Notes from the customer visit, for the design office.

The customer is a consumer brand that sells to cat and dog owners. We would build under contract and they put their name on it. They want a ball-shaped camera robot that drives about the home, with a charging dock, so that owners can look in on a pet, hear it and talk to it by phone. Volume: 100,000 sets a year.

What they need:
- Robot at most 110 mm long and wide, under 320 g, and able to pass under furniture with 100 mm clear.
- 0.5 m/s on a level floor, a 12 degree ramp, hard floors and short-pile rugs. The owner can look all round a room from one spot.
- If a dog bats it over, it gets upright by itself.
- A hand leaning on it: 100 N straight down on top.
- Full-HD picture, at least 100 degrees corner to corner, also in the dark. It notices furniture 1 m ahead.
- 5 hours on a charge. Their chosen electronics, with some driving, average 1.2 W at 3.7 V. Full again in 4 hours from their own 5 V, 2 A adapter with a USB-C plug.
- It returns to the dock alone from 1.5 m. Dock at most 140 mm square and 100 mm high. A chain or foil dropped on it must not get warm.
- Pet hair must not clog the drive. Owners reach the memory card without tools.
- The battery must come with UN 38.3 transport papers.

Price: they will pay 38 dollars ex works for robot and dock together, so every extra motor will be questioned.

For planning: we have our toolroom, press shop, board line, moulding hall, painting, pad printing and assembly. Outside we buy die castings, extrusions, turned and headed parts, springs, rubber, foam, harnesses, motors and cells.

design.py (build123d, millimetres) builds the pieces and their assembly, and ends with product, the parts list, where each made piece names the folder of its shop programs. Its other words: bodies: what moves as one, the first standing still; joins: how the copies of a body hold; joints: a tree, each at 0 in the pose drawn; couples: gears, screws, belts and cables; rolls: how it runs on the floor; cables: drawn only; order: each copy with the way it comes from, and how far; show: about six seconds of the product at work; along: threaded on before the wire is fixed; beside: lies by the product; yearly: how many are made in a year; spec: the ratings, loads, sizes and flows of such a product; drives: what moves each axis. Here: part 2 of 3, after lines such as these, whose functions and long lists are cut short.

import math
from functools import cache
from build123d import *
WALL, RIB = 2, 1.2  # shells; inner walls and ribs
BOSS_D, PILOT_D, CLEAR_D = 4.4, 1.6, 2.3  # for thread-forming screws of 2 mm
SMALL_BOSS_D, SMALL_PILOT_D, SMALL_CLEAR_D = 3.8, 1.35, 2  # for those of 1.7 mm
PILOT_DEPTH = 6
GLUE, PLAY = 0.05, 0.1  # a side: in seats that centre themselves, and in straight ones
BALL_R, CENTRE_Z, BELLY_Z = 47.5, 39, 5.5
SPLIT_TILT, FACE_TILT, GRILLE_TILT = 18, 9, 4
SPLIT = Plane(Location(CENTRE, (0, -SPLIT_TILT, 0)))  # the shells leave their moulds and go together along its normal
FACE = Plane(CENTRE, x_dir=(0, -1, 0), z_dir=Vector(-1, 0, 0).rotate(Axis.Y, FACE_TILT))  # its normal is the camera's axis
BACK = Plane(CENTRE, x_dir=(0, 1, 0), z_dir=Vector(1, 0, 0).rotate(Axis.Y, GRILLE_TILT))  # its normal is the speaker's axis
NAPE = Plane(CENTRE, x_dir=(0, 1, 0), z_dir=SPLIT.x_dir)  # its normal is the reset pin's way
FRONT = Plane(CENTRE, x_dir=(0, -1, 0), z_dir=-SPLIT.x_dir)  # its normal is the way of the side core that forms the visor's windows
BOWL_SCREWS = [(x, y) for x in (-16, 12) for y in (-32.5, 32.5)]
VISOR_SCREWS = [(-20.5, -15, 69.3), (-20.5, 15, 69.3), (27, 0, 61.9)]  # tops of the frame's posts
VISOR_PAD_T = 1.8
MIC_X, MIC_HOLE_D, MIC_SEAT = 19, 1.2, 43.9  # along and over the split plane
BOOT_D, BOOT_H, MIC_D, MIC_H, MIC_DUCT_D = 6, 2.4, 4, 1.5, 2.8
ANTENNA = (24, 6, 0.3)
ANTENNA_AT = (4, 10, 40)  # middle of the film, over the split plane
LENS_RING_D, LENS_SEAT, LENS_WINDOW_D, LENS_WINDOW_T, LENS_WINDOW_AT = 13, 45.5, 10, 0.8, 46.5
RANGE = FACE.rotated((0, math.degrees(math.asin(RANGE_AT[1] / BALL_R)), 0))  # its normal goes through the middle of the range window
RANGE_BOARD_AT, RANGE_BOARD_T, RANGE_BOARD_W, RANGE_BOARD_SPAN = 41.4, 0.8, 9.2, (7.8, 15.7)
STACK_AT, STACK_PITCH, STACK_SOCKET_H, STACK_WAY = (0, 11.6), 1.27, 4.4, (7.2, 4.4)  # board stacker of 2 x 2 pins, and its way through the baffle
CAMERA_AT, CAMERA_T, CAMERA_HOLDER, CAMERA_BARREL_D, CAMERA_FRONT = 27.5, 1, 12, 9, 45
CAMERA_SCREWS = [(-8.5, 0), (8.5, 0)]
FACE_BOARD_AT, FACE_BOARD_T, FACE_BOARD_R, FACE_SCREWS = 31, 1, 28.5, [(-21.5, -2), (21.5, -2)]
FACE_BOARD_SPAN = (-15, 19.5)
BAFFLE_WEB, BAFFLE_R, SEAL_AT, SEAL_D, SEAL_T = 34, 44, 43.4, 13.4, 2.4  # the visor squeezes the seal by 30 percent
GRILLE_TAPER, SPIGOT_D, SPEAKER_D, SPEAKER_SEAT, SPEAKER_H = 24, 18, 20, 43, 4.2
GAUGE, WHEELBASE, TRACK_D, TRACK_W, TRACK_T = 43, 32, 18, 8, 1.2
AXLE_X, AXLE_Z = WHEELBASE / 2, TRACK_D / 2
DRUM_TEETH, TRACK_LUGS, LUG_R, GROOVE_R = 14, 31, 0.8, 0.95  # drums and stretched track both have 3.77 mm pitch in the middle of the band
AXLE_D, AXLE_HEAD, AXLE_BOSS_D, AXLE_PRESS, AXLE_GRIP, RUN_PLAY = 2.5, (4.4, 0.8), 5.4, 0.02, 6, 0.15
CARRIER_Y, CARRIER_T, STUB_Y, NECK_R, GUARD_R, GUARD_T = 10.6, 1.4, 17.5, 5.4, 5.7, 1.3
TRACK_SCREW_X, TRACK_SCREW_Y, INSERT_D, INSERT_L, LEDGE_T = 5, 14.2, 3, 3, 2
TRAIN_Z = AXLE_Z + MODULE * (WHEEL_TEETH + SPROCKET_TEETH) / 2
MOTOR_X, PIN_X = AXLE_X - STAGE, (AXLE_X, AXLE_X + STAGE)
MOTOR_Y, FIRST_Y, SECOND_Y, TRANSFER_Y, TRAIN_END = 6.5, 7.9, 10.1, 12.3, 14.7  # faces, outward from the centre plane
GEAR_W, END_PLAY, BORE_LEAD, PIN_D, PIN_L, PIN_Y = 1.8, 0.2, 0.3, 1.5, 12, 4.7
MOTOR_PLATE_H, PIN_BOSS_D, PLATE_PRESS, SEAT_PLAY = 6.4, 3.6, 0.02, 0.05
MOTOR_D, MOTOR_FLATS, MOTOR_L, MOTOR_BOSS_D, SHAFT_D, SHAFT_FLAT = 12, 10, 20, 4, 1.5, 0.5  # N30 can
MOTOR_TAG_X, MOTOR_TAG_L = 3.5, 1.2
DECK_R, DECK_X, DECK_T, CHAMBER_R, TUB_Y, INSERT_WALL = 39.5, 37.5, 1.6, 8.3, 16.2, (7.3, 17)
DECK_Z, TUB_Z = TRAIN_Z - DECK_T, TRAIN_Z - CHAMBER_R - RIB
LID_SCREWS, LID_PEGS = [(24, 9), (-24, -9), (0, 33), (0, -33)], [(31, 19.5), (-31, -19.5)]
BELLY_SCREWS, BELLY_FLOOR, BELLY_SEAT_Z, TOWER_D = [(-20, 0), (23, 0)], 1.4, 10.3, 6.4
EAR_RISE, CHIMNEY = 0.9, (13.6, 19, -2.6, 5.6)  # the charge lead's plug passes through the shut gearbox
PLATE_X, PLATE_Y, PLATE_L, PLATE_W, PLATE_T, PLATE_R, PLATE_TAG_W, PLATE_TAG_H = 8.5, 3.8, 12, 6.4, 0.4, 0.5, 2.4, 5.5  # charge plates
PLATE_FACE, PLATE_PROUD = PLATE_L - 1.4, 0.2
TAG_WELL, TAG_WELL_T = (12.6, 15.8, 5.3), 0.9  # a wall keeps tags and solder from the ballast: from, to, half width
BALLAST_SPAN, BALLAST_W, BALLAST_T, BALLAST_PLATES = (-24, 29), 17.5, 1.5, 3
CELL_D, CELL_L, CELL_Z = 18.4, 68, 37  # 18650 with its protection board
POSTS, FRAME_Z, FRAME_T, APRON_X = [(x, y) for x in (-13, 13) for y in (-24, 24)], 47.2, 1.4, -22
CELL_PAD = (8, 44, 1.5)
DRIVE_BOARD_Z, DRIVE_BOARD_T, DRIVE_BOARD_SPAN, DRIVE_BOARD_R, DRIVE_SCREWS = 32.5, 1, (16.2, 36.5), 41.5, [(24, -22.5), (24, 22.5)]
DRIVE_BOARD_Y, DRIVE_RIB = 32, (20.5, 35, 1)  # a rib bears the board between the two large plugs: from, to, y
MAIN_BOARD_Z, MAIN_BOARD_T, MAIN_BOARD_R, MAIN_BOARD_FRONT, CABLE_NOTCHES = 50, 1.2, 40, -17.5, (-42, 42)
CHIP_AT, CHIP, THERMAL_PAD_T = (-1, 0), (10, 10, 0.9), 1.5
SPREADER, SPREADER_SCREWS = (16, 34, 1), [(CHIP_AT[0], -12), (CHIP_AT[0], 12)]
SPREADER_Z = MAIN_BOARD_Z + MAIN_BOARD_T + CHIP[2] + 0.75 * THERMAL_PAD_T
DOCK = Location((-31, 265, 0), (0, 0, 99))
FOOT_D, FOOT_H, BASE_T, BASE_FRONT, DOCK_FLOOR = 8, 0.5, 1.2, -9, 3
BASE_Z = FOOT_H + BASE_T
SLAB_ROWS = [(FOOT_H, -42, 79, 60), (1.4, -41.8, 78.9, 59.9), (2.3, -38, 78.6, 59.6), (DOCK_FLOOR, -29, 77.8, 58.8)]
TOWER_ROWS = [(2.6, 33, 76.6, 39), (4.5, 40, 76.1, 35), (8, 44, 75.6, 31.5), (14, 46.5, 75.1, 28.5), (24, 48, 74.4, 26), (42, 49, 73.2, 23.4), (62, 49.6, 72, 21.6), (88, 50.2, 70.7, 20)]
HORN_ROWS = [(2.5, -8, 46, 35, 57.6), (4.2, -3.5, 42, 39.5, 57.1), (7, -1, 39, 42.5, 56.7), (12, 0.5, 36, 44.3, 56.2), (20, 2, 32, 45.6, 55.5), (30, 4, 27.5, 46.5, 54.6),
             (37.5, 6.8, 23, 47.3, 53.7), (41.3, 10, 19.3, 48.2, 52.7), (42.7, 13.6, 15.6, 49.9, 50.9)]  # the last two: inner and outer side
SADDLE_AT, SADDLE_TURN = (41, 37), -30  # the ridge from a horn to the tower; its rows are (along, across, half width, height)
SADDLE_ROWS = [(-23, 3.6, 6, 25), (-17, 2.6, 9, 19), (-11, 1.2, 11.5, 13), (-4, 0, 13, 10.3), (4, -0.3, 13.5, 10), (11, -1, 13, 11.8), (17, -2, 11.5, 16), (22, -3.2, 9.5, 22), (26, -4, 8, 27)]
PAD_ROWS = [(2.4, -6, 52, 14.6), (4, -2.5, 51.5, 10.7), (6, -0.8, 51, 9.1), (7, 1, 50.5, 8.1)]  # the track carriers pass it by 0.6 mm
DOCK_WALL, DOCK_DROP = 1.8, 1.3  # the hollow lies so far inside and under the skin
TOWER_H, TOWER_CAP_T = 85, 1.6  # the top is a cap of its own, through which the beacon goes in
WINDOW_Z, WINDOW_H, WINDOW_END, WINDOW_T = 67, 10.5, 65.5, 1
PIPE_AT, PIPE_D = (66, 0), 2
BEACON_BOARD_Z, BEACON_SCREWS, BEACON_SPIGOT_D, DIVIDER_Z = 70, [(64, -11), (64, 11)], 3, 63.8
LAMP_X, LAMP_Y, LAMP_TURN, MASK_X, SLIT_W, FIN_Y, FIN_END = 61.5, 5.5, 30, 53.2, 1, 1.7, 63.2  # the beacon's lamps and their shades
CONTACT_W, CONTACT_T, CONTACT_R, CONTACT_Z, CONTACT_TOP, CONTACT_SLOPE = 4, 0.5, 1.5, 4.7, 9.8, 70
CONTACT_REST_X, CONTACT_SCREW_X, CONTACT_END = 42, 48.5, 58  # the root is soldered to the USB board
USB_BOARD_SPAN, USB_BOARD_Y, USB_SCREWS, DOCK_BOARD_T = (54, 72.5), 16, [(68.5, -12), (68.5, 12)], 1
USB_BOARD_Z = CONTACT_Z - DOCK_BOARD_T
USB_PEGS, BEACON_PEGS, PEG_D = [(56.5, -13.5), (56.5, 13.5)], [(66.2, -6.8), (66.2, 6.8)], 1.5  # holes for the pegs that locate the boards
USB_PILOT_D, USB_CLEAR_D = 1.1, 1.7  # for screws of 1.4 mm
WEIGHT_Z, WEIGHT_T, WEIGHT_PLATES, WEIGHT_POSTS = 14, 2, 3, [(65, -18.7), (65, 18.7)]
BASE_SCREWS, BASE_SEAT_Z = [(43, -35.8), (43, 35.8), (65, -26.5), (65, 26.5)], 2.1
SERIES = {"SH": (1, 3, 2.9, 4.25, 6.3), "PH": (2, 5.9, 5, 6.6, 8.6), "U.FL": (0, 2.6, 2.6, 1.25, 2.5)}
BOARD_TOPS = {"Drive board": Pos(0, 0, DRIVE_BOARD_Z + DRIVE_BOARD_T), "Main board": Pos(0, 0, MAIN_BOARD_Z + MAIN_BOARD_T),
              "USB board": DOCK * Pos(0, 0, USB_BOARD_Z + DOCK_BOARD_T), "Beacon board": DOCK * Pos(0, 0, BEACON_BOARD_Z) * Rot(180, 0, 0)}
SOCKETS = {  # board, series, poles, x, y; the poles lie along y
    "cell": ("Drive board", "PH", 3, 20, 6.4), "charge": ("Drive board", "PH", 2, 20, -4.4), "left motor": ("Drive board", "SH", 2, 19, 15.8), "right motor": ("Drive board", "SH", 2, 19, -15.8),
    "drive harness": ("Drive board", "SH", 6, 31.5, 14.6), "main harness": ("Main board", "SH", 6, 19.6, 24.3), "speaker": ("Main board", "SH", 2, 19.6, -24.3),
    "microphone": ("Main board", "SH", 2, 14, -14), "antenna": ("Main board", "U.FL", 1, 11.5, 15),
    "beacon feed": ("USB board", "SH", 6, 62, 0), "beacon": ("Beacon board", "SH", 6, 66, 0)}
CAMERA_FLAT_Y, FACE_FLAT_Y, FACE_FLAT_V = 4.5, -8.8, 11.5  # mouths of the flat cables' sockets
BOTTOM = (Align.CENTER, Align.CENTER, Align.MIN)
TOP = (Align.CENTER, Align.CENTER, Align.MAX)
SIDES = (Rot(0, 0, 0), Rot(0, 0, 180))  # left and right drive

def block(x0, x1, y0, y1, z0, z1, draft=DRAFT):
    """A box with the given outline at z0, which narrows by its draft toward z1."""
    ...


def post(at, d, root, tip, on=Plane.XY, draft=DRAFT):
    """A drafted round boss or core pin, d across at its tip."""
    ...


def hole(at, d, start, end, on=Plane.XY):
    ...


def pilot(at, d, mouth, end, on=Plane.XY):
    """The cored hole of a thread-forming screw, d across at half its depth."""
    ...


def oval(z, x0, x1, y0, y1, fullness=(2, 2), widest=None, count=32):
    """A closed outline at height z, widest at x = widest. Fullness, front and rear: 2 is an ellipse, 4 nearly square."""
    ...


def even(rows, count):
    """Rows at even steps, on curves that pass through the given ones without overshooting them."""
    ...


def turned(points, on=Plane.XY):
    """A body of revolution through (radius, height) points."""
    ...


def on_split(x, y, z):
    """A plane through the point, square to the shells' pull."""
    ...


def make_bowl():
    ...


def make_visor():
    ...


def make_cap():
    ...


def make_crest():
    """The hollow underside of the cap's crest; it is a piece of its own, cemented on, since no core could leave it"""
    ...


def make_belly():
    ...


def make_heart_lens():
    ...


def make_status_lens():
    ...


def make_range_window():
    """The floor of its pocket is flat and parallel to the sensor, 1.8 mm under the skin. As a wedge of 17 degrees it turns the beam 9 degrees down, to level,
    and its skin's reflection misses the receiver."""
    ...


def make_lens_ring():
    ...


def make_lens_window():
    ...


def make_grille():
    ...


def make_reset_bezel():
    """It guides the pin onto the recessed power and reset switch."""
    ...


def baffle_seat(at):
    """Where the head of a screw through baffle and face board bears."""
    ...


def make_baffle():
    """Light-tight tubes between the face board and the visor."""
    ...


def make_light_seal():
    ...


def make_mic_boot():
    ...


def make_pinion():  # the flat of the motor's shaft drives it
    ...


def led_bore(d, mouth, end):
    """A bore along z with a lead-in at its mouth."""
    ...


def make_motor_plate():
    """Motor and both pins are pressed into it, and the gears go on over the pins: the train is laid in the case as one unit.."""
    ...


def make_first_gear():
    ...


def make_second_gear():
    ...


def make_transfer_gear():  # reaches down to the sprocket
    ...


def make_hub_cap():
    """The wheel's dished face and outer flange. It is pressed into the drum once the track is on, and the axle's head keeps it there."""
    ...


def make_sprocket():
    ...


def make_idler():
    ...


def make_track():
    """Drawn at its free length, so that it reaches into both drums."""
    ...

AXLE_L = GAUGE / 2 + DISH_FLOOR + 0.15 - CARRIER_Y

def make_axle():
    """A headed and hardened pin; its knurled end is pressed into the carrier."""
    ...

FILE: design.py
def make_carrier():
    """It holds both axles of a track, and its guard shuts the gearbox from below, round the sprocket's neck."""
    axles, inner, rim = [(-AXLE_X, AXLE_Z), (AXLE_X, AXLE_Z)], CARRIER_Y + CARRIER_T, TUB_Y - 0.1
    with BuildPart() as carrier:
        with BuildSketch(Plane.XY.offset(CARRIER_Y)):
            with Locations((0, BELLY_Z)):
                Rectangle(WHEELBASE, 9, align=(Align.CENTER, Align.MIN))
        extrude(amount=CARRIER_T)
        for at in axles:
            add(post(at, 2 * (GUARD_R + GUARD_T), CARRIER_Y, rim))
            add(post(at, 2 * GUARD_R, rim, inner), mode=Mode.SUBTRACT)
            add(post(at, AXLE_BOSS_D, inner, STUB_Y))
            add([Pos(at) * led_bore(AXLE_D - AXLE_PRESS, STUB_Y, CARRIER_Y), hole(at, AXLE_D + 0.3, CARRIER_Y, STUB_Y - AXLE_GRIP)], mode=Mode.SUBTRACT)
        add(block(GUARD_R + 0.8 - AXLE_X, AXLE_X - GUARD_R - 0.8, TUB_Z - LEDGE_T - 0.02, TUB_Z + 1, inner, rim, 0.6))
        add(block(-30, 30, TUB_Z, 30, 0, 30, 0), mode=Mode.SUBTRACT)
        with BuildSketch(Plane.XZ.offset(-TUB_Z)):
            with Locations(*[(x, TRACK_SCREW_Y) for x in (-TRACK_SCREW_X, 0, TRACK_SCREW_X)]):
                Circle(CLEAR_D / 2 - 0.05)
        extrude(amount=LEDGE_T + 0.1, mode=Mode.SUBTRACT)
    return carrier.part


def across(profile, y0, y1, toward):
    """A side profile between two end walls, which have draft from the gear train's plane toward the given height."""
    with BuildPart() as body:
        extrude(Plane.XZ * profile, amount=30, both=True)
        add(block(-50, 50, y0, y1, TRAIN_Z, toward), mode=Mode.INTERSECT)
    return body.part


def gear_profile(radius, x0=PIN_X[0], x1=PIN_X[1]):
    with BuildSketch() as profile:
        with Locations(((x0 + x1) / 2, TRAIN_Z)):
            SlotCenterToCenter(x1 - x0, 2 * radius)
    return profile.sketch


def motor_profile(grow=0.0):
    with BuildSketch() as profile:
        with Locations((MOTOR_X, TRAIN_Z)):
            Circle(MOTOR_D / 2 + grow)
            Rectangle(MOTOR_FLATS + 0.1 + 2 * grow, 20, mode=Mode.INTERSECT)
    return profile.sketch


def train_seats():
    """Seats for the motor plate and for the outer ends of its pins, half in the gear case and half in the chassis."""
    with BuildPart() as seat:
        extrude(Plane.XZ.offset(MOTOR_Y - 0.3) * gear_profile(MOTOR_PLATE_H / 2 + SEAT_PLAY, MOTOR_X), amount=RIB + 0.6, dir=(0, -1, 0))
        add([hole((x, TRAIN_Z), PIN_BOSS_D + 0.3, PIN_Y - 0.2, MOTOR_Y, Plane.XZ) for x in PIN_X])
        add([hole((x, TRAIN_Z), PIN_D + SEAT_PLAY, MOTOR_Y, PIN_Y + PIN_L + 0.2, Plane.XZ) for x in PIN_X])
    return seat.part


def sprocket_way():
    """The gearbox's only opening to the track well; the sprocket and the carrier's guard fill it."""
    inner = CARRIER_Y + CARRIER_T
    with BuildPart() as way:
        add(hole((AXLE_X, AXLE_Z), 2 * GUARD_R, inner, TUB_Y + 1, Plane.XZ))
        add(block(AXLE_X - 4.4, AXLE_X + 4.4, END_PLAY - TUB_Y + RIB, -inner, TUB_Z, TUB_Z + RIB, 0))
    return way.part


def lead_way():
    """The opening in the chassis through which the left motor's leads and plug pass."""
    return block(MOTOR_X - MOTOR_TAG_X - 0.8, MOTOR_X + MOTOR_TAG_X + 0.8, TRAIN_END, TRAIN_END + 5, TRAIN_Z, TRAIN_Z + 2.9)


def tub(inset=0.0, toward=0.0):
    return across(gear_profile(CHAMBER_R + RIB - inset, -PIN_X[1]), inset - TUB_Y, TUB_Y - inset, toward)


def make_gear_case():
    """A deck that roofs the track wells, with a tub for both motors and gear trains.."""
    floor, inserts = TUB_Z + RIB - 0.2, [(x, y) for x in (-TRACK_SCREW_X, TRACK_SCREW_X) for y in (-TRACK_SCREW_Y, TRACK_SCREW_Y)]
    x0, x1, y0, y1 = CHIMNEY
    with BuildPart() as ribs:
        add(block(0, 40, END_PLAY - FIRST_Y - 0.1, -MOTOR_Y + 0.05, floor, TRAIN_Z))  # bearing wall
        add([block(0.3, MOTOR_X + MOTOR_FLATS / 2 + 1.4, y - 0.7, y + 0.7, floor, TRAIN_Z) for y in (-2.5, 9.5)])  # saddles of the motor
        add(across(motor_profile(), -MOTOR_Y - 0.1, 20, 0), mode=Mode.SUBTRACT)
        add(block(0.3, MOTOR_X + 1.6, -SECOND_Y - RIB - 0.1, -SECOND_Y + 0.05, floor, TRAIN_Z))  # it keeps the pinion on its shaft
        add(tub(RIB / 2), mode=Mode.INTERSECT)
    with BuildPart() as case:
        with BuildSketch(Plane.XY.offset(DECK_Z)):
            Circle(DECK_R)
            Rectangle(2 * DECK_X, 2 * DECK_R + 2, mode=Mode.INTERSECT)
        extrude(amount=DECK_T)
        add(tub())
        add(block(-INSERT_WALL[0], INSERT_WALL[0], -INSERT_WALL[1], INSERT_WALL[1], TRAIN_Z, TUB_Z))
        add(tub(RIB), mode=Mode.SUBTRACT)
        add([side * ribs.part for side in SIDES])
        add(block(-0.92, 0.92, -TUB_Y + 0.5, TUB_Y - 0.5, floor, TRAIN_Z))
        add([post(at, INSERT_D + 2.2, floor, TUB_Z + INSERT_L + 0.3) for at in inserts])
        add([post(at, BOSS_D, floor, TUB_Z + PILOT_DEPTH + 1) for at in BELLY_SCREWS])
        add([post(at, BOSS_D, floor, TRAIN_Z) if abs(at[1]) < TUB_Y else post(at, BOSS_D, DECK_Z, TRAIN_Z - PILOT_DEPTH - 1) for at in LID_SCREWS])
        add(block(x0 - 1.1, x1 + 1.2, y0 - 1.1, y1 + 1.1, floor, TRAIN_Z))
        add([hole(at, 2, TRAIN_Z, TRAIN_Z + RIB) for at in LID_PEGS])
        add([hole((0, y), 2, TUB_Z, TUB_Z - LEDGE_T + 0.3) for y in (-TRACK_SCREW_Y, TRACK_SCREW_Y)])  # pegs that locate the carriers
        for x, y in BOWL_SCREWS:  # sloping seats for the screws into the bowl
            seat = ear_seat(x, y)
            add(hole((seat.origin.X, y), 5, TRAIN_Z, TRAIN_Z + 3) - seat * block(-5, 5, -5, 5, 0, 5, 0))
            with BuildSketch(Plane.XY.offset(DECK_Z)):
                with Locations(((x + seat.origin.X) / 2, y)):
                    SlotCenterToCenter(x - seat.origin.X + 0.1, CLEAR_D)
            extrude(amount=6, mode=Mode.SUBTRACT)
        add([side * way for side in SIDES for way in (sprocket_way(), train_seats())], mode=Mode.SUBTRACT)
        add([hole(at, INSERT_D, TUB_Z, TUB_Z + INSERT_L + 0.3) for at in inserts], mode=Mode.SUBTRACT)
        add([pilot(at, PILOT_D, TUB_Z, TUB_Z + PILOT_DEPTH) for at in BELLY_SCREWS], mode=Mode.SUBTRACT)
        add([pilot(at, PILOT_D, TRAIN_Z, TRAIN_Z - PILOT_DEPTH) for at in LID_SCREWS], mode=Mode.SUBTRACT)
        add(block(*CHIMNEY, TRAIN_Z, TUB_Z), mode=Mode.SUBTRACT)
    return case.part


def ear_seat(x, y):
    """Where the head of a screw into the bowl bears."""
    rise = DECK_T + EAR_RISE
    return on_split(x - rise * math.tan(math.radians(SPLIT_TILT)), y, DECK_Z + rise)


def hood(grow):
    """The left half of the chassis's hood over motor and gears: its outside, or, with no growth, its room."""
    outer = TRAIN_END + END_PLAY + grow
    with BuildPart() as body:
        add(across(gear_profile(CHAMBER_R + grow) + motor_profile(grow), -outer, END_PLAY - FIRST_Y + grow * 1.15, 40))
        add(across(motor_profile(grow), -MOTOR_Y - 0.1 - grow, outer, 40))
    return body.part


def make_chassis():
    """The gear case's lid, with the cell's cradle and the posts for frame and drive board.."""
    top, end, (px, py) = TRAIN_Z + RIB, CELL_L / 2 + 0.5, POSTS[-1]
    with BuildPart() as cradle:
        add([block(-px, px, y - 0.8, y + 0.8, top, CELL_Z - 2) for y in (-py, py)])
        add([block(x - 0.7, x + 0.7, side * py, side * end, TRAIN_Z, CELL_Z - 2) for side in (-1, 1) for x in (-4, 4)])  # they tie the end walls against a knock
        add(hole((0, CELL_Z), CELL_D, -40, 40, Plane.XZ), mode=Mode.SUBTRACT)
        add([block(-5, 5, side * (end + 1.4), side * (end + 2.9), TRAIN_Z, CELL_Z + 1) for side in (-1, 1)])
        add([block(x - 0.7, x + 0.7, side * (end - 0.2), side * (end + 2), TRAIN_Z, CELL_Z + 1) for side in (-1, 1) for x in (-4, 4)])
    with BuildPart() as chassis:
        with BuildSketch(Plane.XY.offset(TRAIN_Z)):
            Circle(DECK_R - 0.3)
            Rectangle(2 * DECK_X - 1, 2 * py + 7, mode=Mode.INTERSECT)
            Rectangle(12, 2 * end + 6.4)
        extrude(amount=RIB)
        add([side * hood(RIB) for side in SIDES])
        add([side * block(x - 1.8, x + 1.8, -PIN_Y - PIN_L - 1.3, -TRAIN_END - 0.5, TRAIN_Z, TRAIN_Z + 2) for side in SIDES for x in PIN_X])
        add([side * hood(0) for side in SIDES], mode=Mode.SUBTRACT)
        stop = MOTOR_L - MOTOR_Y + 0.1
        add([side * block(MOTOR_X - 2, MOTOR_X + 2, stop - 0.02, TRAIN_END + 0.4, TRAIN_Z + MOTOR_D / 2 + 0.3, TRAIN_Z + 3.6) for side in SIDES])  # end stops of the motors
        add([side * way for side in SIDES for way in (train_seats(), lead_way())], mode=Mode.SUBTRACT)
        add(cradle.part)
        add([post(at, BOSS_D, top, FRAME_Z + 0.6) for at in POSTS])
        add([post(at, SMALL_BOSS_D, top, DRIVE_BOARD_Z) for at in DRIVE_SCREWS])
        add(block(*DRIVE_RIB[:2], DRIVE_RIB[2] - RIB / 2, DRIVE_RIB[2] + RIB / 2, top, DRIVE_BOARD_Z))
        add([pilot(at, PILOT_D, FRAME_Z + 0.6, FRAME_Z - PILOT_DEPTH) for at in POSTS], mode=Mode.SUBTRACT)
        add([post(at, 2.2, TRAIN_Z, FRAME_Z - PILOT_DEPTH - 1.5) for at in POSTS], mode=Mode.SUBTRACT)
        add([pilot(at, SMALL_PILOT_D, DRIVE_BOARD_Z, DRIVE_BOARD_Z - 5) for at in DRIVE_SCREWS], mode=Mode.SUBTRACT)
        add([post(at, 1.8, TRAIN_Z, DRIVE_BOARD_Z - 6.2) for at in DRIVE_SCREWS], mode=Mode.SUBTRACT)
        with BuildSketch(Plane.XY.offset(TRAIN_Z)):
            with Locations(*LID_SCREWS):
                Circle(CLEAR_D / 2)
            with Locations(LID_PEGS[0]):
                Circle(1 + PLAY)
            with Locations(LID_PEGS[1]):  # a slot takes up the difference in shrinkage
                SlotCenterToCenter(0.6, 2 + 2 * PLAY, rotation=math.degrees(math.atan2(*LID_PEGS[0][::-1])))
        extrude(amount=RIB, mode=Mode.SUBTRACT)
        add(block(*CHIMNEY, TRAIN_Z, top, 0), mode=Mode.SUBTRACT)
    return chassis.part


def make_frame():
    """It holds the cell down and carries the face, the main board and the visor.."""
    top, (px, py), rear = FRAME_Z + FRAME_T, POSTS[-1], VISOR_SCREWS[-1][0]
    with BuildPart() as front:
        add([post((0, 0), SMALL_BOSS_D + 0.2, baffle_seat(at).origin.X - APRON_X + 0.7, -3, baffle_seat(at)) for at in FACE_SCREWS])
        split(bisect_by=FACE.offset(FACE_BOARD_AT), keep=Keep.BOTTOM)
    with BuildPart() as frame:
        with BuildSketch(Plane.XY.offset(FRAME_Z)):
            with Locations((APRON_X - FRAME_T, 0)):
                RectangleRounded(px + 4 - APRON_X + FRAME_T, 2 * py + 8, 2, align=(Align.MIN, Align.CENTER))
            with Locations((rear - 5, 0)):
                SlotCenterToCenter(10, 9)
            with Locations((-13, 0), (10.5, -11), (10.5, 11)):
                RectangleRounded(7, 13, 2, mode=Mode.SUBTRACT)
        extrude(amount=FRAME_T)
        add(block(APRON_X - FRAME_T, APRON_X + 0.15, -py - 1, py + 1, FRAME_Z, 34.5))
        add([block(APRON_X - 0.5, -CELL_D / 2, y - 0.6, y + 0.6, FRAME_Z, FRAME_Z - 2.8) for y in (-18, 18)])
        add(block(CELL_D / 2, rear - 2, -0.6, 0.6, FRAME_Z, FRAME_Z - 2.8))
        add(front.part)
        add([hole(at, BOSS_D + 1.6, top, MAIN_BOARD_Z) for at in POSTS])
        add(block(rear - 0.6, rear + 0.6, -4.2, 4.2, top, MAIN_BOARD_Z))  # it bears the main board near the key
        add([post(at, SMALL_BOSS_D, top, SPREADER_Z) for at in SPREADER_SCREWS])
        add([post(at, BOSS_D, top, at[2]) for at in VISOR_SCREWS])
        add([hole(at, CLEAR_D, FRAME_Z, MAIN_BOARD_Z) for at in POSTS], mode=Mode.SUBTRACT)
        add([hole(at, BOSS_D + 2 * PLAY, FRAME_Z, FRAME_Z + 0.6) for at in POSTS], mode=Mode.SUBTRACT)
        add([pilot(at, SMALL_PILOT_D, SPREADER_Z, SPREADER_Z - 4.9) for at in SPREADER_SCREWS], mode=Mode.SUBTRACT)
        add([pilot(at, PILOT_D, at[2], at[2] - PILOT_DEPTH) for at in VISOR_SCREWS], mode=Mode.SUBTRACT)
        add([post(at, 2, FRAME_Z, at[2] - PILOT_DEPTH - 1.5) for at in VISOR_SCREWS], mode=Mode.SUBTRACT)
        add([pilot((0, 0), SMALL_PILOT_D, -4, -11, baffle_seat(at)) for at in FACE_SCREWS], mode=Mode.SUBTRACT)
    return frame.part


# ---------------------------------------------------------------- sheet pieces and boards of the robot
def rounded(corners):
    """A flat outline from corners (x, y, radius), anticlockwise."""
    with BuildSketch() as outline:
        Polygon(*[corner[:2] for corner in corners], align=None)
        for x, y, radius in corners:
            fillet(outline.vertices().sort_by_distance((x, y, 0))[0], radius)
    return outline.sketch


def oblong(x, y, length, width, radius):
    return [(x + u * length / 2, y + v * width / 2, radius) for u, v in ((-1, -1), (1, -1), (1, 1), (-1, 1))]


def symmetric(half):
    """The corners of one half, from front to rear at -y, and their mirror image."""
    return [*half, *[(x, -y, radius) for x, y, radius in half[::-1]]]


BALLAST_HOLE_D = TOWER_D + 0.4
BALLAST_OUTLINE = symmetric([(BELLY_SCREWS[0][0] + BALLAST_HOLE_D / 2, -BALLAST_HOLE_D / 2, 3), (BALLAST_SPAN[0], -BALLAST_HOLE_D / 2, 1), (BALLAST_SPAN[0], -BALLAST_W / 2, 1.5), (BALLAST_SPAN[1], -BALLAST_W / 2, 1.5)])
BALLAST_WINDOW = oblong(sum(TAG_WELL[:2]) / 2, 0, TAG_WELL[1] - TAG_WELL[0] + 2 * TAG_WELL_T + 0.5, 2 * (TAG_WELL[2] + TAG_WELL_T) + 0.5, 0.8)  # round the well of the charge plates' tags


def make_ballast():
    """A stack of these keeps the centre of mass under the ball's centre, so that the robot rights itself."""
    with BuildPart() as ballast:
        with BuildSketch():
            add(rounded(BALLAST_OUTLINE))
            add(rounded(BALLAST_WINDOW), mode=Mode.SUBTRACT)
            with Locations(BELLY_SCREWS[1]):
                Circle(BALLAST_HOLE_D / 2, mode=Mode.SUBTRACT)
        extrude(amount=BALLAST_T)
    return ballast.part


def make_charge_plate():
    """A contact face with a solder tag that stands up through the belly."""
    end, r = PLATE_L / 2, PLATE_R
    with BuildPart() as plate:
        with BuildSketch():
            with Locations((-end, 0)):
                RectangleRounded(PLATE_FACE, PLATE_W, 0.6, align=(Align.MIN, Align.CENTER))
        extrude(amount=PLATE_T)
        with BuildSketch(Plane.XZ):
            with BuildLine():
                FilletPolyline((0, 0), (end, 0), (end, PLATE_TAG_H), radius=r + PLATE_T)
                FilletPolyline((0, PLATE_T), (end - PLATE_T, PLATE_T), (end - PLATE_T, PLATE_TAG_H), radius=r)
                Line((0, 0), (0, PLATE_T))
                Line((end, PLATE_TAG_H), (end - PLATE_T, PLATE_TAG_H))
            make_face()
        extrude(amount=PLATE_TAG_W / 2, both=True)
    return plate.part


def make_heat_spreader():
    with BuildPart() as spreader:
        with BuildSketch():
            with Locations(CHIP_AT):
                RectangleRounded(*SPREADER[:2], 3)
            with Locations(*SPREADER_SCREWS):
                Circle(SMALL_CLEAR_D / 2, mode=Mode.SUBTRACT)
        extrude(amount=SPREADER[2])
    return spreader.part


def make_cell_pad():
    with BuildPart() as pad:
        with BuildSketch():
            RectangleRounded(*CELL_PAD[:2], 1)
        extrude(amount=CELL_PAD[2])
    return pad.part


def make_drive_board():
    with BuildPart() as board:
        with BuildSketch():
            with Locations((sum(DRIVE_BOARD_SPAN) / 2, 0)):
                Rectangle(DRIVE_BOARD_SPAN[1] - DRIVE_BOARD_SPAN[0], 2 * DRIVE_BOARD_Y)
            Circle(DRIVE_BOARD_R, mode=Mode.INTERSECT)
            with Locations(*DRIVE_SCREWS):
                Circle(SMALL_CLEAR_D / 2, mode=Mode.SUBTRACT)
        extrude(amount=DRIVE_BOARD_T)
    return board.part


def make_main_board():
    with BuildPart() as board:
        with BuildSketch():
            Circle(MAIN_BOARD_R)
            with Locations((MAIN_BOARD_FRONT, 0)):
                Rectangle(40, 100, align=(Align.MAX, Align.CENTER), mode=Mode.SUBTRACT)
            for angle in CABLE_NOTCHES:
                with PolarLocations(MAIN_BOARD_R, 1, angle):
                    SlotCenterToCenter(8, 6, mode=Mode.SUBTRACT)
            with Locations(*POSTS):
                Circle(1.1, mode=Mode.SUBTRACT)
            with Locations(*SPREADER_SCREWS, VISOR_SCREWS[-1][:2]):
                Circle(2.6, mode=Mode.SUBTRACT)
        extrude(amount=MAIN_BOARD_T)
    return board.part


def make_face_board():
    with BuildPart() as board:
        with BuildSketch() as outline:
            Circle(FACE_BOARD_R)
            with Locations((0, sum(FACE_BOARD_SPAN) / 2)):
                Rectangle(2 * FACE_BOARD_R - 4, FACE_BOARD_SPAN[1] - FACE_BOARD_SPAN[0], mode=Mode.INTERSECT)
            RectangleRounded(CAMERA_HOLDER + 0.6, CAMERA_HOLDER + 0.6, 1, mode=Mode.SUBTRACT)
            SlotCenterToCenter(2 * CAMERA_SCREWS[1][0], SMALL_BOSS_D + 0.6, mode=Mode.SUBTRACT)
            fillet([v for v in outline.vertices() if abs(abs(v.X) - CAMERA_HOLDER / 2 - 0.3) < 0.01 and abs(v.Y) < 3], 0.6)
            with Locations(*FACE_SCREWS):
                Circle(SMALL_CLEAR_D / 2, mode=Mode.SUBTRACT)
        extrude(amount=FACE_BOARD_T)
    return board.part


def make_range_board():
    low, high = RANGE_BOARD_SPAN
    with BuildPart() as board:
        with BuildSketch():
            add(rounded([(-RANGE_BOARD_W / 2, low, 1), (RANGE_BOARD_W / 2, low, 1), (RANGE_BOARD_W / 2, high, 2), (-RANGE_BOARD_W / 2, high, 2)]))
        extrude(amount=RANGE_BOARD_T, dir=(0, 0, 1))
    return board.part


# ---------------------------------------------------------------- dock
def slab_outline(z, front, back, half):
    return oval(z, front, back, -half, half, (3.1, 2.9), 8, 48)


def tower_outline(z, front, back, half, inset=0.0):
    """A D: round to the robot, flat to the wall, rounder at its foot."""
    return oval(z, front + inset, back - inset, inset - half, half - inset, (2.2, 3.5), back - 5 - 0.6 * max(half - 22, 0))


@cache
def tower(inset=0.0, drop=0.0):
    return Solid.make_loft([tower_outline(z - drop, *row, inset) for z, *row in even(TOWER_ROWS, 24)])


def tower_row(z):
    """The tower's front, back and half width at a height near its top."""
    (z0, *low), (z1, *high) = TOWER_ROWS[-2:]
    return [a + (b - a) * (z - z0) / (z1 - z0) for a, b in zip(low, high)]


def bell(x, y, half, foot, top):
    """A section of a ridge that flares out at its foot."""
    side = [(1, 0), (0.7, 0.17), (0.44, 0.58), (0.23, 0.9)]
    points = [Vector(x, y + half * u, foot + (top - foot) * v) for u, v in [*side, (0, 1), *[(-u, v) for u, v in side[::-1]]]]
    return Wire([Edge.make_spline(points, parameters=list(range(len(points)))), Edge.make_line(points[-1], points[0])])


@cache
def dock_hills(depth=0.0):
    """Tower, horns, saddles and contact pad; with a depth of 1, their hollows."""
    inset, drop = depth * DOCK_WALL, depth * DOCK_DROP
    slim = lambda rows, width: [row for row in rows if width(row) > 2 * inset + 1.1 * bool(depth)]
    horn = Solid.make_loft([oval(z - drop, x0 + inset, x1 - inset, y0 + 0.9 * inset, y1 - 0.9 * inset, (2.2, 2.2)) for z, x0, x1, y0, y1 in slim(even(HORN_ROWS, 24), lambda r: r[4] - r[3] + 0.2 * inset)])
    ridge = even(SADDLE_ROWS, 14)[1:-1] if depth else even(SADDLE_ROWS, 14)
    saddle = Pos(*SADDLE_AT) * Rot(0, 0, SADDLE_TURN) * Solid.make_loft([bell(x, y, half - 1.5 * inset, DOCK_FLOOR - 0.3 - drop, top - inset) for x, y, half, top in ridge])
    pad = Solid.make_loft([oval(z - drop, x0 + inset / 2, x1 - inset / 2, inset / 2 - w, w - inset / 2, (2.6, 4), x0 + 13) for z, x0, x1, w in even(PAD_ROWS, 8)])
    return [tower(inset, drop), horn, horn.mirror(Plane.XZ), saddle, saddle.mirror(Plane.XZ), pad]


def base_outline(play=0.0):
    _, front, back, half = SLAB_ROWS[0]
    with BuildSketch() as outline:
        add(Face(slab_outline(0, front, back - 2.2 - play, half - 2.2 - play)))
        with Locations((BASE_FRONT + play, 0)):
            Rectangle(80, 140, align=(Align.MAX, Align.CENTER), mode=Mode.SUBTRACT)
    return outline.sketch


def window_band(height, end):
    """The band that the beacon window fills, round at its end and a little wider toward the front."""
    with BuildPart() as band:
        with BuildSketch(Plane.XZ) as side:
            Polygon((40, WINDOW_Z - height / 2 - 0.3), (end, WINDOW_Z - height / 2), (end, WINDOW_Z + height / 2), (40, WINDOW_Z + height / 2 + 0.3), align=None)
            fillet(side.vertices().group_by(Axis.X)[-1], height / 2 - 1.2)
        extrude(amount=30, both=True)
    return band.part


def usb_opening():
    with BuildPart() as opening:  # takes the overmould of a USB-C plug
        with BuildSketch(Plane.YZ.offset(USB_BOARD_SPAN[1] - 2)):
            with Locations((0, USB_BOARD_Z + DOCK_BOARD_T + 1.6)):
                RectangleRounded(13, 6.6, 2.5)
        extrude(amount=12)
    return opening.part


def make_dock_body():
    boss_z = BASE_SEAT_Z + RIB
    with BuildPart() as room:
        extrude(base_outline(), amount=BASE_Z, dir=(0, 0, 1))
        for hollow in dock_hills(1.0):
            add(hollow)
        add([post(at, SMALL_BOSS_D, 30, boss_z) for at in BASE_SCREWS], mode=Mode.SUBTRACT)
        add([pilot(at, SMALL_PILOT_D, boss_z, boss_z + (9 if at[0] > TOWER_ROWS[-1][1] else 4.4)) for at in BASE_SCREWS])  # deeper in the tower
        add([hole(at, 6.4, 1, boss_z) for at in BASE_SCREWS])
    with BuildPart() as recess:
        add(window_band(WINDOW_H + 2 * PLAY, WINDOW_END + PLAY))
        add(tower(WINDOW_T), mode=Mode.SUBTRACT)
    with BuildPart() as dock:
        add(Solid.make_loft([slab_outline(*row) for row in even(SLAB_ROWS, 12)]))
        for hill in dock_hills():
            add(hill)
        add(room.part, mode=Mode.SUBTRACT)
        split(bisect_by=Plane.XY.offset(TOWER_H - TOWER_CAP_T), keep=Keep.BOTTOM)
        add(recess.part, mode=Mode.SUBTRACT)
        add([window_band(WINDOW_H - 3, WINDOW_END - 3), usb_opening()], mode=Mode.SUBTRACT)
        with BuildSketch(Plane.XY.offset(DOCK_FLOOR)):
            with Locations((PLATE_X, -PLATE_Y), (PLATE_X, PLATE_Y)):
                RectangleRounded(9, CONTACT_W + 0.8, 0.6)
        extrude(amount=6, mode=Mode.SUBTRACT)
    return dock.part

def make_dock_base():
    contacts = [(CONTACT_SCREW_X, y) for y in (-PLATE_Y, PLATE_Y)]
    with BuildPart() as base:
        extrude(Pos(0, 0, FOOT_H) * base_outline(0.15), amount=BASE_T, dir=(0, 0, 1))
        add([hole(at, 6, BASE_Z, BASE_SEAT_Z + RIB) for at in BASE_SCREWS])
        add([hole(at, SMALL_BOSS_D, BASE_Z, USB_BOARD_Z) for at in USB_SCREWS])
        add([hole(at, d, BASE_Z, top) for at in USB_PEGS for d, top in ((3, USB_BOARD_Z), (PEG_D - 2 * PLAY, CONTACT_Z + 0.3))])
        add([hole(at, SMALL_BOSS_D + 0.6, BASE_Z, CONTACT_Z) for at in contacts])
        add([block(CONTACT_SCREW_X - 2, CONTACT_SCREW_X + 2, y - 0.5, y + 0.5, BASE_Z, CONTACT_Z + 0.4, 0) for y in (-PLATE_Y - 2.6, PLATE_Y + 2.6)])  # they keep the contacts straight
        add([block(CONTACT_REST_X, CONTACT_SCREW_X - 1.5, y - RIB / 2, y + RIB / 2, BASE_Z, CONTACT_Z) for _, y in contacts])  # the leaves bend from the ends of these ribs
        add([post(at, BOSS_D, BASE_Z, WEIGHT_Z) for at in WEIGHT_POSTS])
        add([hole(at, 3.6, FOOT_H, BASE_SEAT_Z) for at in BASE_SCREWS], mode=Mode.SUBTRACT)
        add([hole(at, SMALL_CLEAR_D, FOOT_H, 5) for at in BASE_SCREWS], mode=Mode.SUBTRACT)
        add([pilot(at, d, CONTACT_Z, FOOT_H) for d, places in ((USB_PILOT_D, USB_SCREWS), (SMALL_PILOT_D, contacts)) for at in places], mode=Mode.SUBTRACT)
        add([pilot(at, PILOT_D, WEIGHT_Z, WEIGHT_Z - 5) for at in WEIGHT_POSTS], mode=Mode.SUBTRACT)
        add([post(at, 2.2, FOOT_H, WEIGHT_Z - 6.5) for at in WEIGHT_POSTS], mode=Mode.SUBTRACT)
    return base.part


def make_beacon_window():
    with BuildPart() as window:
        add(window_band(WINDOW_H, WINDOW_END))
        add(tower(), mode=Mode.INTERSECT)
        add(tower(WINDOW_T), mode=Mode.SUBTRACT)
    return window.part


def make_tower_cap():
    seat, board = TOWER_H - TOWER_CAP_T, BEACON_BOARD_Z + DOCK_BOARD_T
    ring = lambda z, inset: tower_outline(z, *tower_row(seat), inset)
    with BuildPart() as cap:
        add(Solid.make_loft([ring(seat, 0), ring(TOWER_H - 0.4, 0.08), ring(TOWER_H, 0.5)], ruled=True))
        add(Solid.make_loft([ring(seat - 2.5, DOCK_WALL + 0.2), ring(seat, DOCK_WALL + 0.15)]) - Solid.make_loft([ring(seat - 2.5, DOCK_WALL + 1.2), ring(seat, DOCK_WALL + 1.3)]))  # lip
        add([post(at, SMALL_BOSS_D, seat, board) for at in BEACON_SCREWS])
        add([hole(at, BEACON_SPIGOT_D - PLAY, board, BEACON_BOARD_Z + 0.3) for at in BEACON_SCREWS])  # spigots aim the beacon board
        add([pilot(at, SMALL_PILOT_D, BEACON_BOARD_Z + 0.3, seat - 2.4) for at in BEACON_SCREWS], mode=Mode.SUBTRACT)
        add([hole(at, 1, seat - 2.4, seat + 0.3) for at in BEACON_SCREWS], mode=Mode.SUBTRACT)  # cored to the wall
        add(hole(PIPE_AT, PIPE_D + 2 * PLAY, seat, TOWER_H), mode=Mode.SUBTRACT)
    return cap.part


PIPE_FOOT = BEACON_BOARD_Z + DOCK_BOARD_T + 1.3


def make_light_pipe():
    """It leads the green lamp's light to the top of the tower."""
    seat, r = TOWER_H - TOWER_CAP_T, PIPE_D / 2
    with BuildPart() as pipe:
        add(turned([(0, PIPE_FOOT), (r, PIPE_FOOT), (r + 0.2, seat - 1), (r + 0.8, seat - 1), (r + 0.8, seat), (r, seat), (r, TOWER_H), (0, TOWER_H)]))
    return pipe.part


def make_beam_divider():
    """A mask 8 mm ahead of the three lamps, which hang under their board. Its slit leaves the middle beam 4 degrees to each side."""
    floor = DIVIDER_Z + RIB
    with BuildPart() as divider:
        with BuildSketch(Plane.XY.offset(DIVIDER_Z)):
            add(Face(tower_outline(0, *tower_row(TOWER_H), DOCK_WALL + 0.5)))
            with Locations((FIN_END + 0.4, 0)):  # bay for the plug
                RectangleRounded(12, 9.4, 1, align=(Align.MIN, Align.CENTER), mode=Mode.SUBTRACT)
        extrude(amount=RIB, dir=(0, 0, 1))
        for side in (-1, 1):
            add(block(MASK_X, MASK_X + RIB, side * SLIT_W / 2, side * LAMP_Y, floor, BEACON_BOARD_Z, 0.6))
            add(block(MASK_X + 0.5, FIN_END, side * FIN_Y, side * (FIN_Y + RIB), floor, BEACON_BOARD_Z))
        add([post(at, SMALL_BOSS_D + 0.6, floor, BEACON_BOARD_Z) for at in BEACON_SCREWS])
        add([post(at, 2.4, floor, BEACON_BOARD_Z) for at in BEACON_PEGS])
        add([hole(at, PEG_D - PLAY, BEACON_BOARD_Z, BEACON_BOARD_Z + DOCK_BOARD_T + 0.3) for at in BEACON_PEGS])
        add([post(at, SMALL_CLEAR_D, BEACON_BOARD_Z, DIVIDER_Z) for at in BEACON_SCREWS], mode=Mode.SUBTRACT)
    return divider.part


def contact_path():
    """Corners of the contact's underside, (x, z), from its root to its tip."""
    top, run = CONTACT_TOP - CONTACT_T, 1 / math.tan(math.radians(CONTACT_SLOPE))
    crown = CONTACT_R * math.tan(math.radians(CONTACT_SLOPE / 2)) + 0.3
    return [(CONTACT_END, CONTACT_Z), (PLATE_X + crown + (top - CONTACT_Z) * run, CONTACT_Z), (PLATE_X + crown, top), (PLATE_X - crown, top), (PLATE_X - crown - 4 * run, top - 4)]


def make_dock_contact():
    """A leaf spring whose hump gives 1.5 mm under the robot's charge plate, with about 0.5 N."""
    with BuildPart() as contact:
        with BuildSketch(Plane.XZ) as side:
            with BuildLine():
                corners = [Vector(*p) for p in contact_path()]
                normals = [Vector((b - a).Y, -(b - a).X).normalized() for a, b in zip(corners, corners[1:])]
                mitres = [normals[0], *[(m + n) / (1 + m.dot(n)) for m, n in zip(normals, normals[1:])], normals[-1]]
                upper = [p + m * CONTACT_T for p, m in zip(corners, mitres)]
                Polyline(*corners, *upper[::-1], close=True)
            make_face()
            for points, radius in (([upper[1], *corners[2:4]], CONTACT_R), ([corners[1], *upper[2:4]], CONTACT_R + CONTACT_T)):
                fillet([v for v in side.vertices() if any((Vector(v) - p).length < 0.01 for p in points)], radius)
        extrude(amount=CONTACT_W / 2, both=True)
        add(hole((CONTACT_SCREW_X, 0), SMALL_CLEAR_D - 0.1, 0, 9), mode=Mode.SUBTRACT)
    return contact.part


WEIGHT_OUTLINE = symmetric([(65.5, -6.5, 2), (53, -6.5, 1.5), (54, -12, 3), (61, -23, 3), (70.5, -23, 3)])  # the beacon's lead passes in its bay


def make_dock_weight():
    with BuildPart() as weight:
        with BuildSketch():
            add(rounded(WEIGHT_OUTLINE))
            with Locations(*WEIGHT_POSTS):
                Circle(CLEAR_D / 2, mode=Mode.SUBTRACT)
        extrude(amount=WEIGHT_T)
    return weight.part


def make_usb_board():
    with BuildPart() as board:
        with BuildSketch():
            with Locations((sum(USB_BOARD_SPAN) / 2, 0)):
                RectangleRounded(USB_BOARD_SPAN[1] - USB_BOARD_SPAN[0], 2 * USB_BOARD_Y, 1)
            with Locations(*USB_SCREWS):
                Circle(USB_CLEAR_D / 2, mode=Mode.SUBTRACT)
            with Locations(*USB_PEGS):
                Circle(PEG_D / 2, mode=Mode.SUBTRACT)
        extrude(amount=DOCK_BOARD_T)
    return board.part


def make_beacon_board():
    with BuildPart() as board:
        with BuildSketch():
            add(rounded(symmetric([(MASK_X, -6, 2), (58, -13, 2), (62, -15.5, 2), (68.3, -15.5, 1)])))
            with Locations(*BEACON_SCREWS):
                Circle(BEACON_SPIGOT_D / 2, mode=Mode.SUBTRACT)
            with Locations(*BEACON_PEGS):
                Circle(PEG_D / 2, mode=Mode.SUBTRACT)
        extrude(amount=DOCK_BOARD_T, dir=(0, 0, 1))
    return board.part


# ---------------------------------------------------------------- bought pieces
@cache
def make_screw(d, length, machine=False):
    """A pan head with a cross recess; a thread-forming one has a point."""
    head, high, point = (2 * d, 0.8 * d, 0.12 * d) if machine else (1.9 * d, 0.83 * d, 0.8 * d)
    with BuildPart() as screw:
        add(turned([(0, -length), (d * (0.38 if machine else 0.1), -length), (d / 2, point - length), (d / 2, 0), (head / 2, 0), (head / 2, high / 2), (head / 3, high), (0, high)]))
        with BuildSketch(Plane.XY.offset(high)):
            Rectangle(d, d / 4)
            Rectangle(d / 4, d)
        extrude(amount=-high / 2, mode=Mode.SUBTRACT)
    return screw.part


def make_insert():
    with BuildPart() as insert:
        Cylinder(INSERT_D / 2, INSERT_L, align=TOP)
        Cylinder(1, INSERT_L, align=TOP, mode=Mode.SUBTRACT)
    return insert.part


def make_gear_pin():
    with BuildPart() as pin:
        Cylinder(PIN_D / 2, PIN_L, align=BOTTOM)
        chamfer(pin.edges().filter_by(GeomType.CIRCLE), 0.15)
    return pin.part


def make_motor_can():
    """N30 can with its front boss and two solder tags; the face is at z = 0."""
    with BuildPart() as can:
        with BuildSketch():
            Circle(MOTOR_D / 2)
            Rectangle(MOTOR_FLATS, MOTOR_D + 1, mode=Mode.INTERSECT)
        extrude(amount=-MOTOR_L)
        chamfer(can.edges().group_by(Axis.Z)[-1], 0.3)
        Cylinder(MOTOR_BOSS_D / 2, 1.2, align=BOTTOM)
        with Locations((-MOTOR_TAG_X, 0, -MOTOR_L), (MOTOR_TAG_X, 0, -MOTOR_L)):
            Box(0.3, 1.5, MOTOR_TAG_L, align=TOP)
        add(hole((0, 0), SHAFT_D + 0.04, 2, 1.5 - MOTOR_L), mode=Mode.SUBTRACT)
        add(hole((0, 0), 8.6, -2, 3.5 - MOTOR_L), mode=Mode.SUBTRACT)
    return can.part


def make_motor_rotor():
    with BuildPart() as rotor:
        add([hole((0, 0), SHAFT_D, 1.6 - MOTOR_L, FIRST_Y + GEAR_W + 0.1 - MOTOR_Y), hole((0, 0), 8, -2.1, 3.6 - MOTOR_L)])
        add(block(-1, 1, SHAFT_FLAT, 1, 1.4, 6, 0), mode=Mode.SUBTRACT)
    return rotor.part


def make_cell():
    """18650 in its sleeve, with the protection board at one end."""
    with BuildPart() as cell:
        Cylinder(CELL_D / 2, CELL_L)
        fillet(cell.edges().filter_by(GeomType.CIRCLE), 0.8)
    return cell.part


def make_camera():
    """Sensor board, holder with infrared-cut filter, and M8 lens."""
    length, r = CAMERA_FRONT - CAMERA_AT, CAMERA_BARREL_D / 2
    with BuildPart() as camera:
        with BuildSketch():
            RectangleRounded(22, 17, 1.5)
            with Locations(*CAMERA_SCREWS):
                Circle(SMALL_CLEAR_D / 2, mode=Mode.SUBTRACT)
        extrude(amount=CAMERA_T)
        with BuildSketch(Plane.XY.offset(CAMERA_T)):
            RectangleRounded(CAMERA_HOLDER, CAMERA_HOLDER, 1)
        extrude(amount=BAFFLE_WEB - 0.4 - CAMERA_AT - CAMERA_T)
        add(turned([(0, 5), (4, 5), (4, length - 6), (r, length - 6), (r, length - 0.8), (r - 0.7, length), (3.2, length), (2.9, length - 0.3), (2, length - 0.3),
                    (1.7, length - 0.6), (1, length - 0.3), (0, length - 0.2)]))
        with Locations((-CAMERA_FLAT_Y, 6.5, 0)):  # socket of the flat cable
            Box(11, 3, 1, align=TOP)
    return camera.part


def make_speaker():
    with BuildPart() as speaker:
        r = SPEAKER_D / 2
        add(turned([(0, -SPEAKER_H), (5, -SPEAKER_H), (5, -2.8), (r - 1.5, -2.2), (r, -2.2), (r, 0.8), (SPIGOT_D / 2 + 0.1, 0.8), (SPIGOT_D / 2 + 0.1, 0), (r - 2, 0), (r - 2, -0.4), (4, -1.2), (0, -0.6)]))
    return speaker.part


def make_microphone():
    with BuildPart() as capsule:
        Cylinder(MIC_D / 2, MIC_H, align=BOTTOM)
    return capsule.part


def make_slab(size):
    """Processor, thermal pad and antenna film"""
    with BuildPart() as slab:
        Box(*size, align=BOTTOM)
    return slab.part


def make_foot():
    with BuildPart() as foot:
        Cone(FOOT_D / 2 - 0.3, FOOT_D / 2, FOOT_H, align=TOP)
    return foot.part


def connector(series, poles):
    """Width, depth and heights of a socket, and the keyed section of its plug."""
    pitch, ends, depth, height, mated = SERIES[series]
    width = ends + pitch * (poles - 1)
    with BuildSketch() as section:
        if series == "U.FL":
            Circle(1)
        else:
            Rectangle(width - 1.6, depth - 1.2)
            with Locations((0, depth / 2 - 0.6)):
                Rectangle(0.8, 0.5)
    return width, depth, height, mated, section.sketch


@cache
def make_socket(series, poles):
    """JST SH or PH header for surface mounting, top entry; or a Hirose U.FL jack."""
    width, depth, height, _, section = connector(series, poles)
    with BuildPart() as socket:
        if series == "U.FL":
            Box(width, depth, 0.35, align=BOTTOM)
            extrude(section, amount=height, dir=(0, 0, 1))
        else:
            Box(width, depth, height, align=BOTTOM)
            extrude(Pos(0, 0, 1) * section, amount=height, dir=(0, 0, 1), mode=Mode.SUBTRACT)
    return socket.part


@cache
def make_plug(series, poles):
    width, depth, height, mated, section = connector(series, poles)
    with BuildPart() as plug:
        if series == "U.FL":
            add([hole((0, 0), 2.8, 0.45, mated), block(-3, 0, -0.8, 0.8, 1, mated, 0)])
            extrude(section, amount=height, dir=(0, 0, 1), mode=Mode.SUBTRACT)
        else:
            extrude(Pos(0, 0, 1) * offset(section, 0.015, kind=Kind.INTERSECTION, mode=Mode.PRIVATE), amount=height - 1, dir=(0, 0, 1))  # it holds by friction
            add(block(0.4 - width / 2, width / 2 - 0.4, 0.3 - depth / 2, depth / 2 - 0.3, height, mated, 0))
            add([hole(tuple(at.position), 0.7 * SERIES[series][0], mated - 0.8, mated) for at in GridLocations(SERIES[series][0], 0, poles, 1)], mode=Mode.SUBTRACT)
    return plug.part


def make_stack_socket():
    """Socket strip of 2 x 2 poles at 1.27 mm, for surface mounting."""
    with BuildPart() as socket:
        Box(3.1, 3, STACK_SOCKET_H, align=BOTTOM)
        add([hole(tuple(at.position), 0.42, 1, STACK_SOCKET_H) for at in GridLocations(STACK_PITCH, STACK_PITCH, 2, 2)], mode=Mode.SUBTRACT)
    return socket.part


def make_stack_header():
    """The board stacker that goes into it; its pins hold by friction."""
    height = RANGE_BOARD_AT - FACE_BOARD_AT - FACE_BOARD_T
    with BuildPart() as header:
        with Locations((0, 0, STACK_SOCKET_H)):
            Box(3.4, 2 * STACK_PITCH, height - STACK_SOCKET_H, align=BOTTOM)
        add([hole(tuple(at.position), 0.45, 1.4, STACK_SOCKET_H) for at in GridLocations(STACK_PITCH, STACK_PITCH, 2, 2)])
    return header.part


def socket_place(name):
    board, _, _, x, y = SOCKETS[name]
    return BOARD_TOPS[board] * Pos(x, y) * Rot(0, 0, 90)


def sockets(series, poles):
    return [name for name, row in SOCKETS.items() if row[1:3] == (series, poles)]


def outward(x, z, y=0.0):
    """A place on the left drive, with its z axis pointing outward."""
    return Plane.XZ.location * Pos(x, z, y)


FLIP = Rot(180, 0, 0)

if __name__ == "__main__":
    can, rotor, pinion, first, second, transfer = make_motor_can(), make_motor_rotor(), make_pinion(), make_first_gear(), make_second_gear(), make_transfer_gear()
    sprocket, idler, track, carrier, axle, pin, insert = make_sprocket(), make_idler(), make_track(), make_carrier(), make_axle(), make_gear_pin(), make_insert()
    motor_plate, hub_cap = make_motor_plate(), make_hub_cap()
    ballast, plate, contact, weight, foot = make_ballast(), make_charge_plate(), make_dock_contact(), make_dock_weight(), make_foot()
    face, main_top, boot = FACE.location, MAIN_BOARD_Z + MAIN_BOARD_T, SPLIT.location * Pos(MIC_X, 0, MIC_SEAT - BOOT_H)
    assembly = Compound(children=[
        Pos() * make_bowl(),  # Bowl-1
        Pos() * make_belly(),  # Belly-1
        Pos() * make_visor(),  # Visor-1
        Pos() * make_cap(),  # Cap-1
        Pos() * make_crest(),  # Crest-1
        face * make_lens_ring(),  # Lens ring-1
        face * Pos(0, 0, LENS_WINDOW_AT) * make_lens_window(),  # Lens window-1
        RANGE.location * make_range_window(),  # Range window-1
        FRONT.location * make_heart_lens(),  # Heart lens-1
        FRONT.location * make_status_lens(),  # Status lens-1
        BACK.location * make_grille(),  # Grille-1
        BACK.location * Pos(0, 0, SPEAKER_SEAT) * make_speaker(),  # Speaker-1
        NAPE.location * make_reset_bezel(),  # Reset bezel-1
        boot * make_mic_boot(),  # Microphone boot-1
        boot * Pos(0, 0, 0.3) * make_microphone(),  # Microphone-1
        SPLIT.location * Pos(ANTENNA_AT) * Rot(90, 0, 0) * Pos(0, 0, -ANTENNA[2] / 2) * make_slab(ANTENNA),  # Antenna-1
        Pos() * make_gear_case(),  # Gear case-1
        Pos() * make_chassis(),  # Chassis-1
        *[side * outward(0, TRAIN_Z) * motor_plate for side in SIDES],  # Motor plate
        *[side * outward(MOTOR_X, TRAIN_Z, MOTOR_Y) * can for side in SIDES],  # Motor can
        *[side * outward(MOTOR_X, TRAIN_Z, MOTOR_Y) * rotor for side in SIDES],  # Motor rotor
        *[side * outward(MOTOR_X, TRAIN_Z, FIRST_Y) * pinion for side in SIDES],  # Pinion
        *[side * outward(PIN_X[0], TRAIN_Z) * first for side in SIDES],  # First gear
        *[side * outward(PIN_X[1], TRAIN_Z) * second for side in SIDES],  # Second gear
        *[side * outward(PIN_X[0], TRAIN_Z) * transfer for side in SIDES],  # Transfer gear
        *[side * outward(x, TRAIN_Z, PIN_Y) * pin for side in SIDES for x in PIN_X],  # Gear pin
        *[side * outward(0, 0) * carrier for side in SIDES],  # Track carrier
        *[side * outward(AXLE_X, AXLE_Z, GAUGE / 2) * sprocket for side in SIDES],  # Sprocket
        *[side * outward(-AXLE_X, AXLE_Z, GAUGE / 2) * Rot(0, 0, 180 / DRUM_TEETH) * idler for side in SIDES],  # Idler
        *[side * outward(x, AXLE_Z, GAUGE / 2) * hub_cap for side in SIDES for x in (AXLE_X, -AXLE_X)],  # Hub cap
        *[side * outward(0, AXLE_Z, GAUGE / 2) * track for side in SIDES],  # Track
        *[side * outward(x, AXLE_Z, CARRIER_Y + AXLE_L) * axle for side in SIDES for x in (AXLE_X, -AXLE_X)],  # Axle
        *[side * Pos(x, -TRACK_SCREW_Y, TUB_Z) * FLIP * insert for side in SIDES for x in (TRACK_SCREW_X, -TRACK_SCREW_X)],  # Insert
        *[side * Pos(x, -TRACK_SCREW_Y, TUB_Z - LEDGE_T) * FLIP * make_screw(2, 5, True) for side in SIDES for x in (TRACK_SCREW_X, -TRACK_SCREW_X)],  # Track screw
        *[Pos(0, 0, TUB_Z - k * BALLAST_T) * ballast for k in range(BALLAST_PLATES, 0, -1)],  # Ballast
        *[Pos(PLATE_X, y, BELLY_Z - PLATE_PROUD) * plate for y in (-PLATE_Y, PLATE_Y)],  # Charge plate
        outward(0, CELL_Z) * make_cell(),  # Cell-1
        Pos(0, 0, FRAME_Z - CELL_PAD[2]) * make_cell_pad(),  # Cell pad-1
        Pos(0, 0, DRIVE_BOARD_Z) * make_drive_board(),  # Drive board-1
        Pos() * make_frame(),  # Frame-1
        face * Pos(0, 0, CAMERA_AT) * make_camera(),  # Camera-1
        face * Pos(0, 0, FACE_BOARD_AT) * make_face_board(),  # Face board-1
        face * make_baffle(),  # Baffle-1
        face * Pos(0, 0, RANGE_BOARD_AT) * make_range_board(),  # Range board-1
        face * Pos(*STACK_AT, FACE_BOARD_AT + FACE_BOARD_T) * make_stack_socket(),  # Stack socket-1
        face * Pos(*STACK_AT, FACE_BOARD_AT + FACE_BOARD_T) * make_stack_header(),  # Stack header-1
        face * Pos(0, 0, SEAL_AT) * make_light_seal(),  # Light seal-1
        Pos(0, 0, MAIN_BOARD_Z) * make_main_board(),  # Main board-1
        Pos(*CHIP_AT, main_top) * make_slab(CHIP),  # Processor-1
        Pos(*CHIP_AT, main_top + CHIP[2]) * make_slab((*CHIP[:2], THERMAL_PAD_T)),  # Thermal pad-1
        Pos(0, 0, SPREADER_Z) * make_heat_spreader(),  # Heat spreader-1
        *[Pos(*at, TRAIN_Z + RIB) * make_screw(2, 6) for at in LID_SCREWS],  # Lid screw
        *[ear_seat(*at).location * make_screw(2, 8) for at in BOWL_SCREWS],  # Bowl screw
        *[Pos(*at, BELLY_SEAT_Z) * FLIP * make_screw(2, 6) for at in BELLY_SCREWS],  # Belly screw
        *[Pos(*at, DRIVE_BOARD_Z + DRIVE_BOARD_T) * make_screw(1.7, 5) for at in DRIVE_SCREWS],  # Drive board screw
        *[face * Pos(*at, CAMERA_AT) * FLIP * make_screw(1.7, 5) for at in CAMERA_SCREWS],  # Camera screw
        *[baffle_seat(at).location * make_screw(1.7, 10) for at in FACE_SCREWS],  # Baffle screw
        *[Pos(*at, main_top) * make_screw(2, 8) for at in POSTS],  # Frame screw
        *[Pos(*at, SPREADER_Z + SPREADER[2]) * make_screw(1.7, 5) for at in SPREADER_SCREWS],  # Spreader screw
        *[Pos(x, y, z + VISOR_PAD_T) * make_screw(2, 6) for x, y, z in VISOR_SCREWS],  # Visor screw
        *[socket_place(name) * make_socket("SH", 2) for name in sockets("SH", 2)],  # SH2 socket
        *[socket_place(name) * make_plug("SH", 2) for name in sockets("SH", 2)],  # SH2 plug
        *[socket_place(name) * make_socket("SH", 6) for name in sockets("SH", 6)],  # SH6 socket
        *[socket_place(name) * make_plug("SH", 6) for name in sockets("SH", 6)],  # SH6 plug
        *[socket_place(name) * make_socket("PH", 2) for name in sockets("PH", 2)],  # PH2 socket
        *[socket_place(name) * make_plug("PH", 2) for name in sockets("PH", 2)],  # PH2 plug
        *[socket_place(name) * make_socket("PH", 3) for name in sockets("PH", 3)],  # PH3 socket
        *[socket_place(name) * make_plug("PH", 3) for name in sockets("PH", 3)],  # PH3 plug
        *[socket_place(name) * make_socket("U.FL", 1) for name in sockets("U.FL", 1)],  # U.FL socket
        *[socket_place(name) * make_plug("U.FL", 1) for name in sockets("U.FL", 1)],  # U.FL plug
        DOCK * make_dock_body(),  # Dock body-1
        DOCK * make_dock_base(),  # Dock base-1
        DOCK * make_beacon_window(),  # Beacon window-1
        DOCK * make_tower_cap(),  # Tower cap-1
        DOCK * Pos(PIPE_AT) * make_light_pipe(),  # Light pipe-1
        DOCK * make_beam_divider(),  # Beam divider-1
        DOCK * Pos(0, 0, BEACON_BOARD_Z) * make_beacon_board(),  # Beacon board-1
        DOCK * Pos(0, 0, USB_BOARD_Z) * make_usb_board(),  # USB board-1
        *[DOCK * Pos(0, y) * contact for y in (-PLATE_Y, PLATE_Y)],  # Dock contact
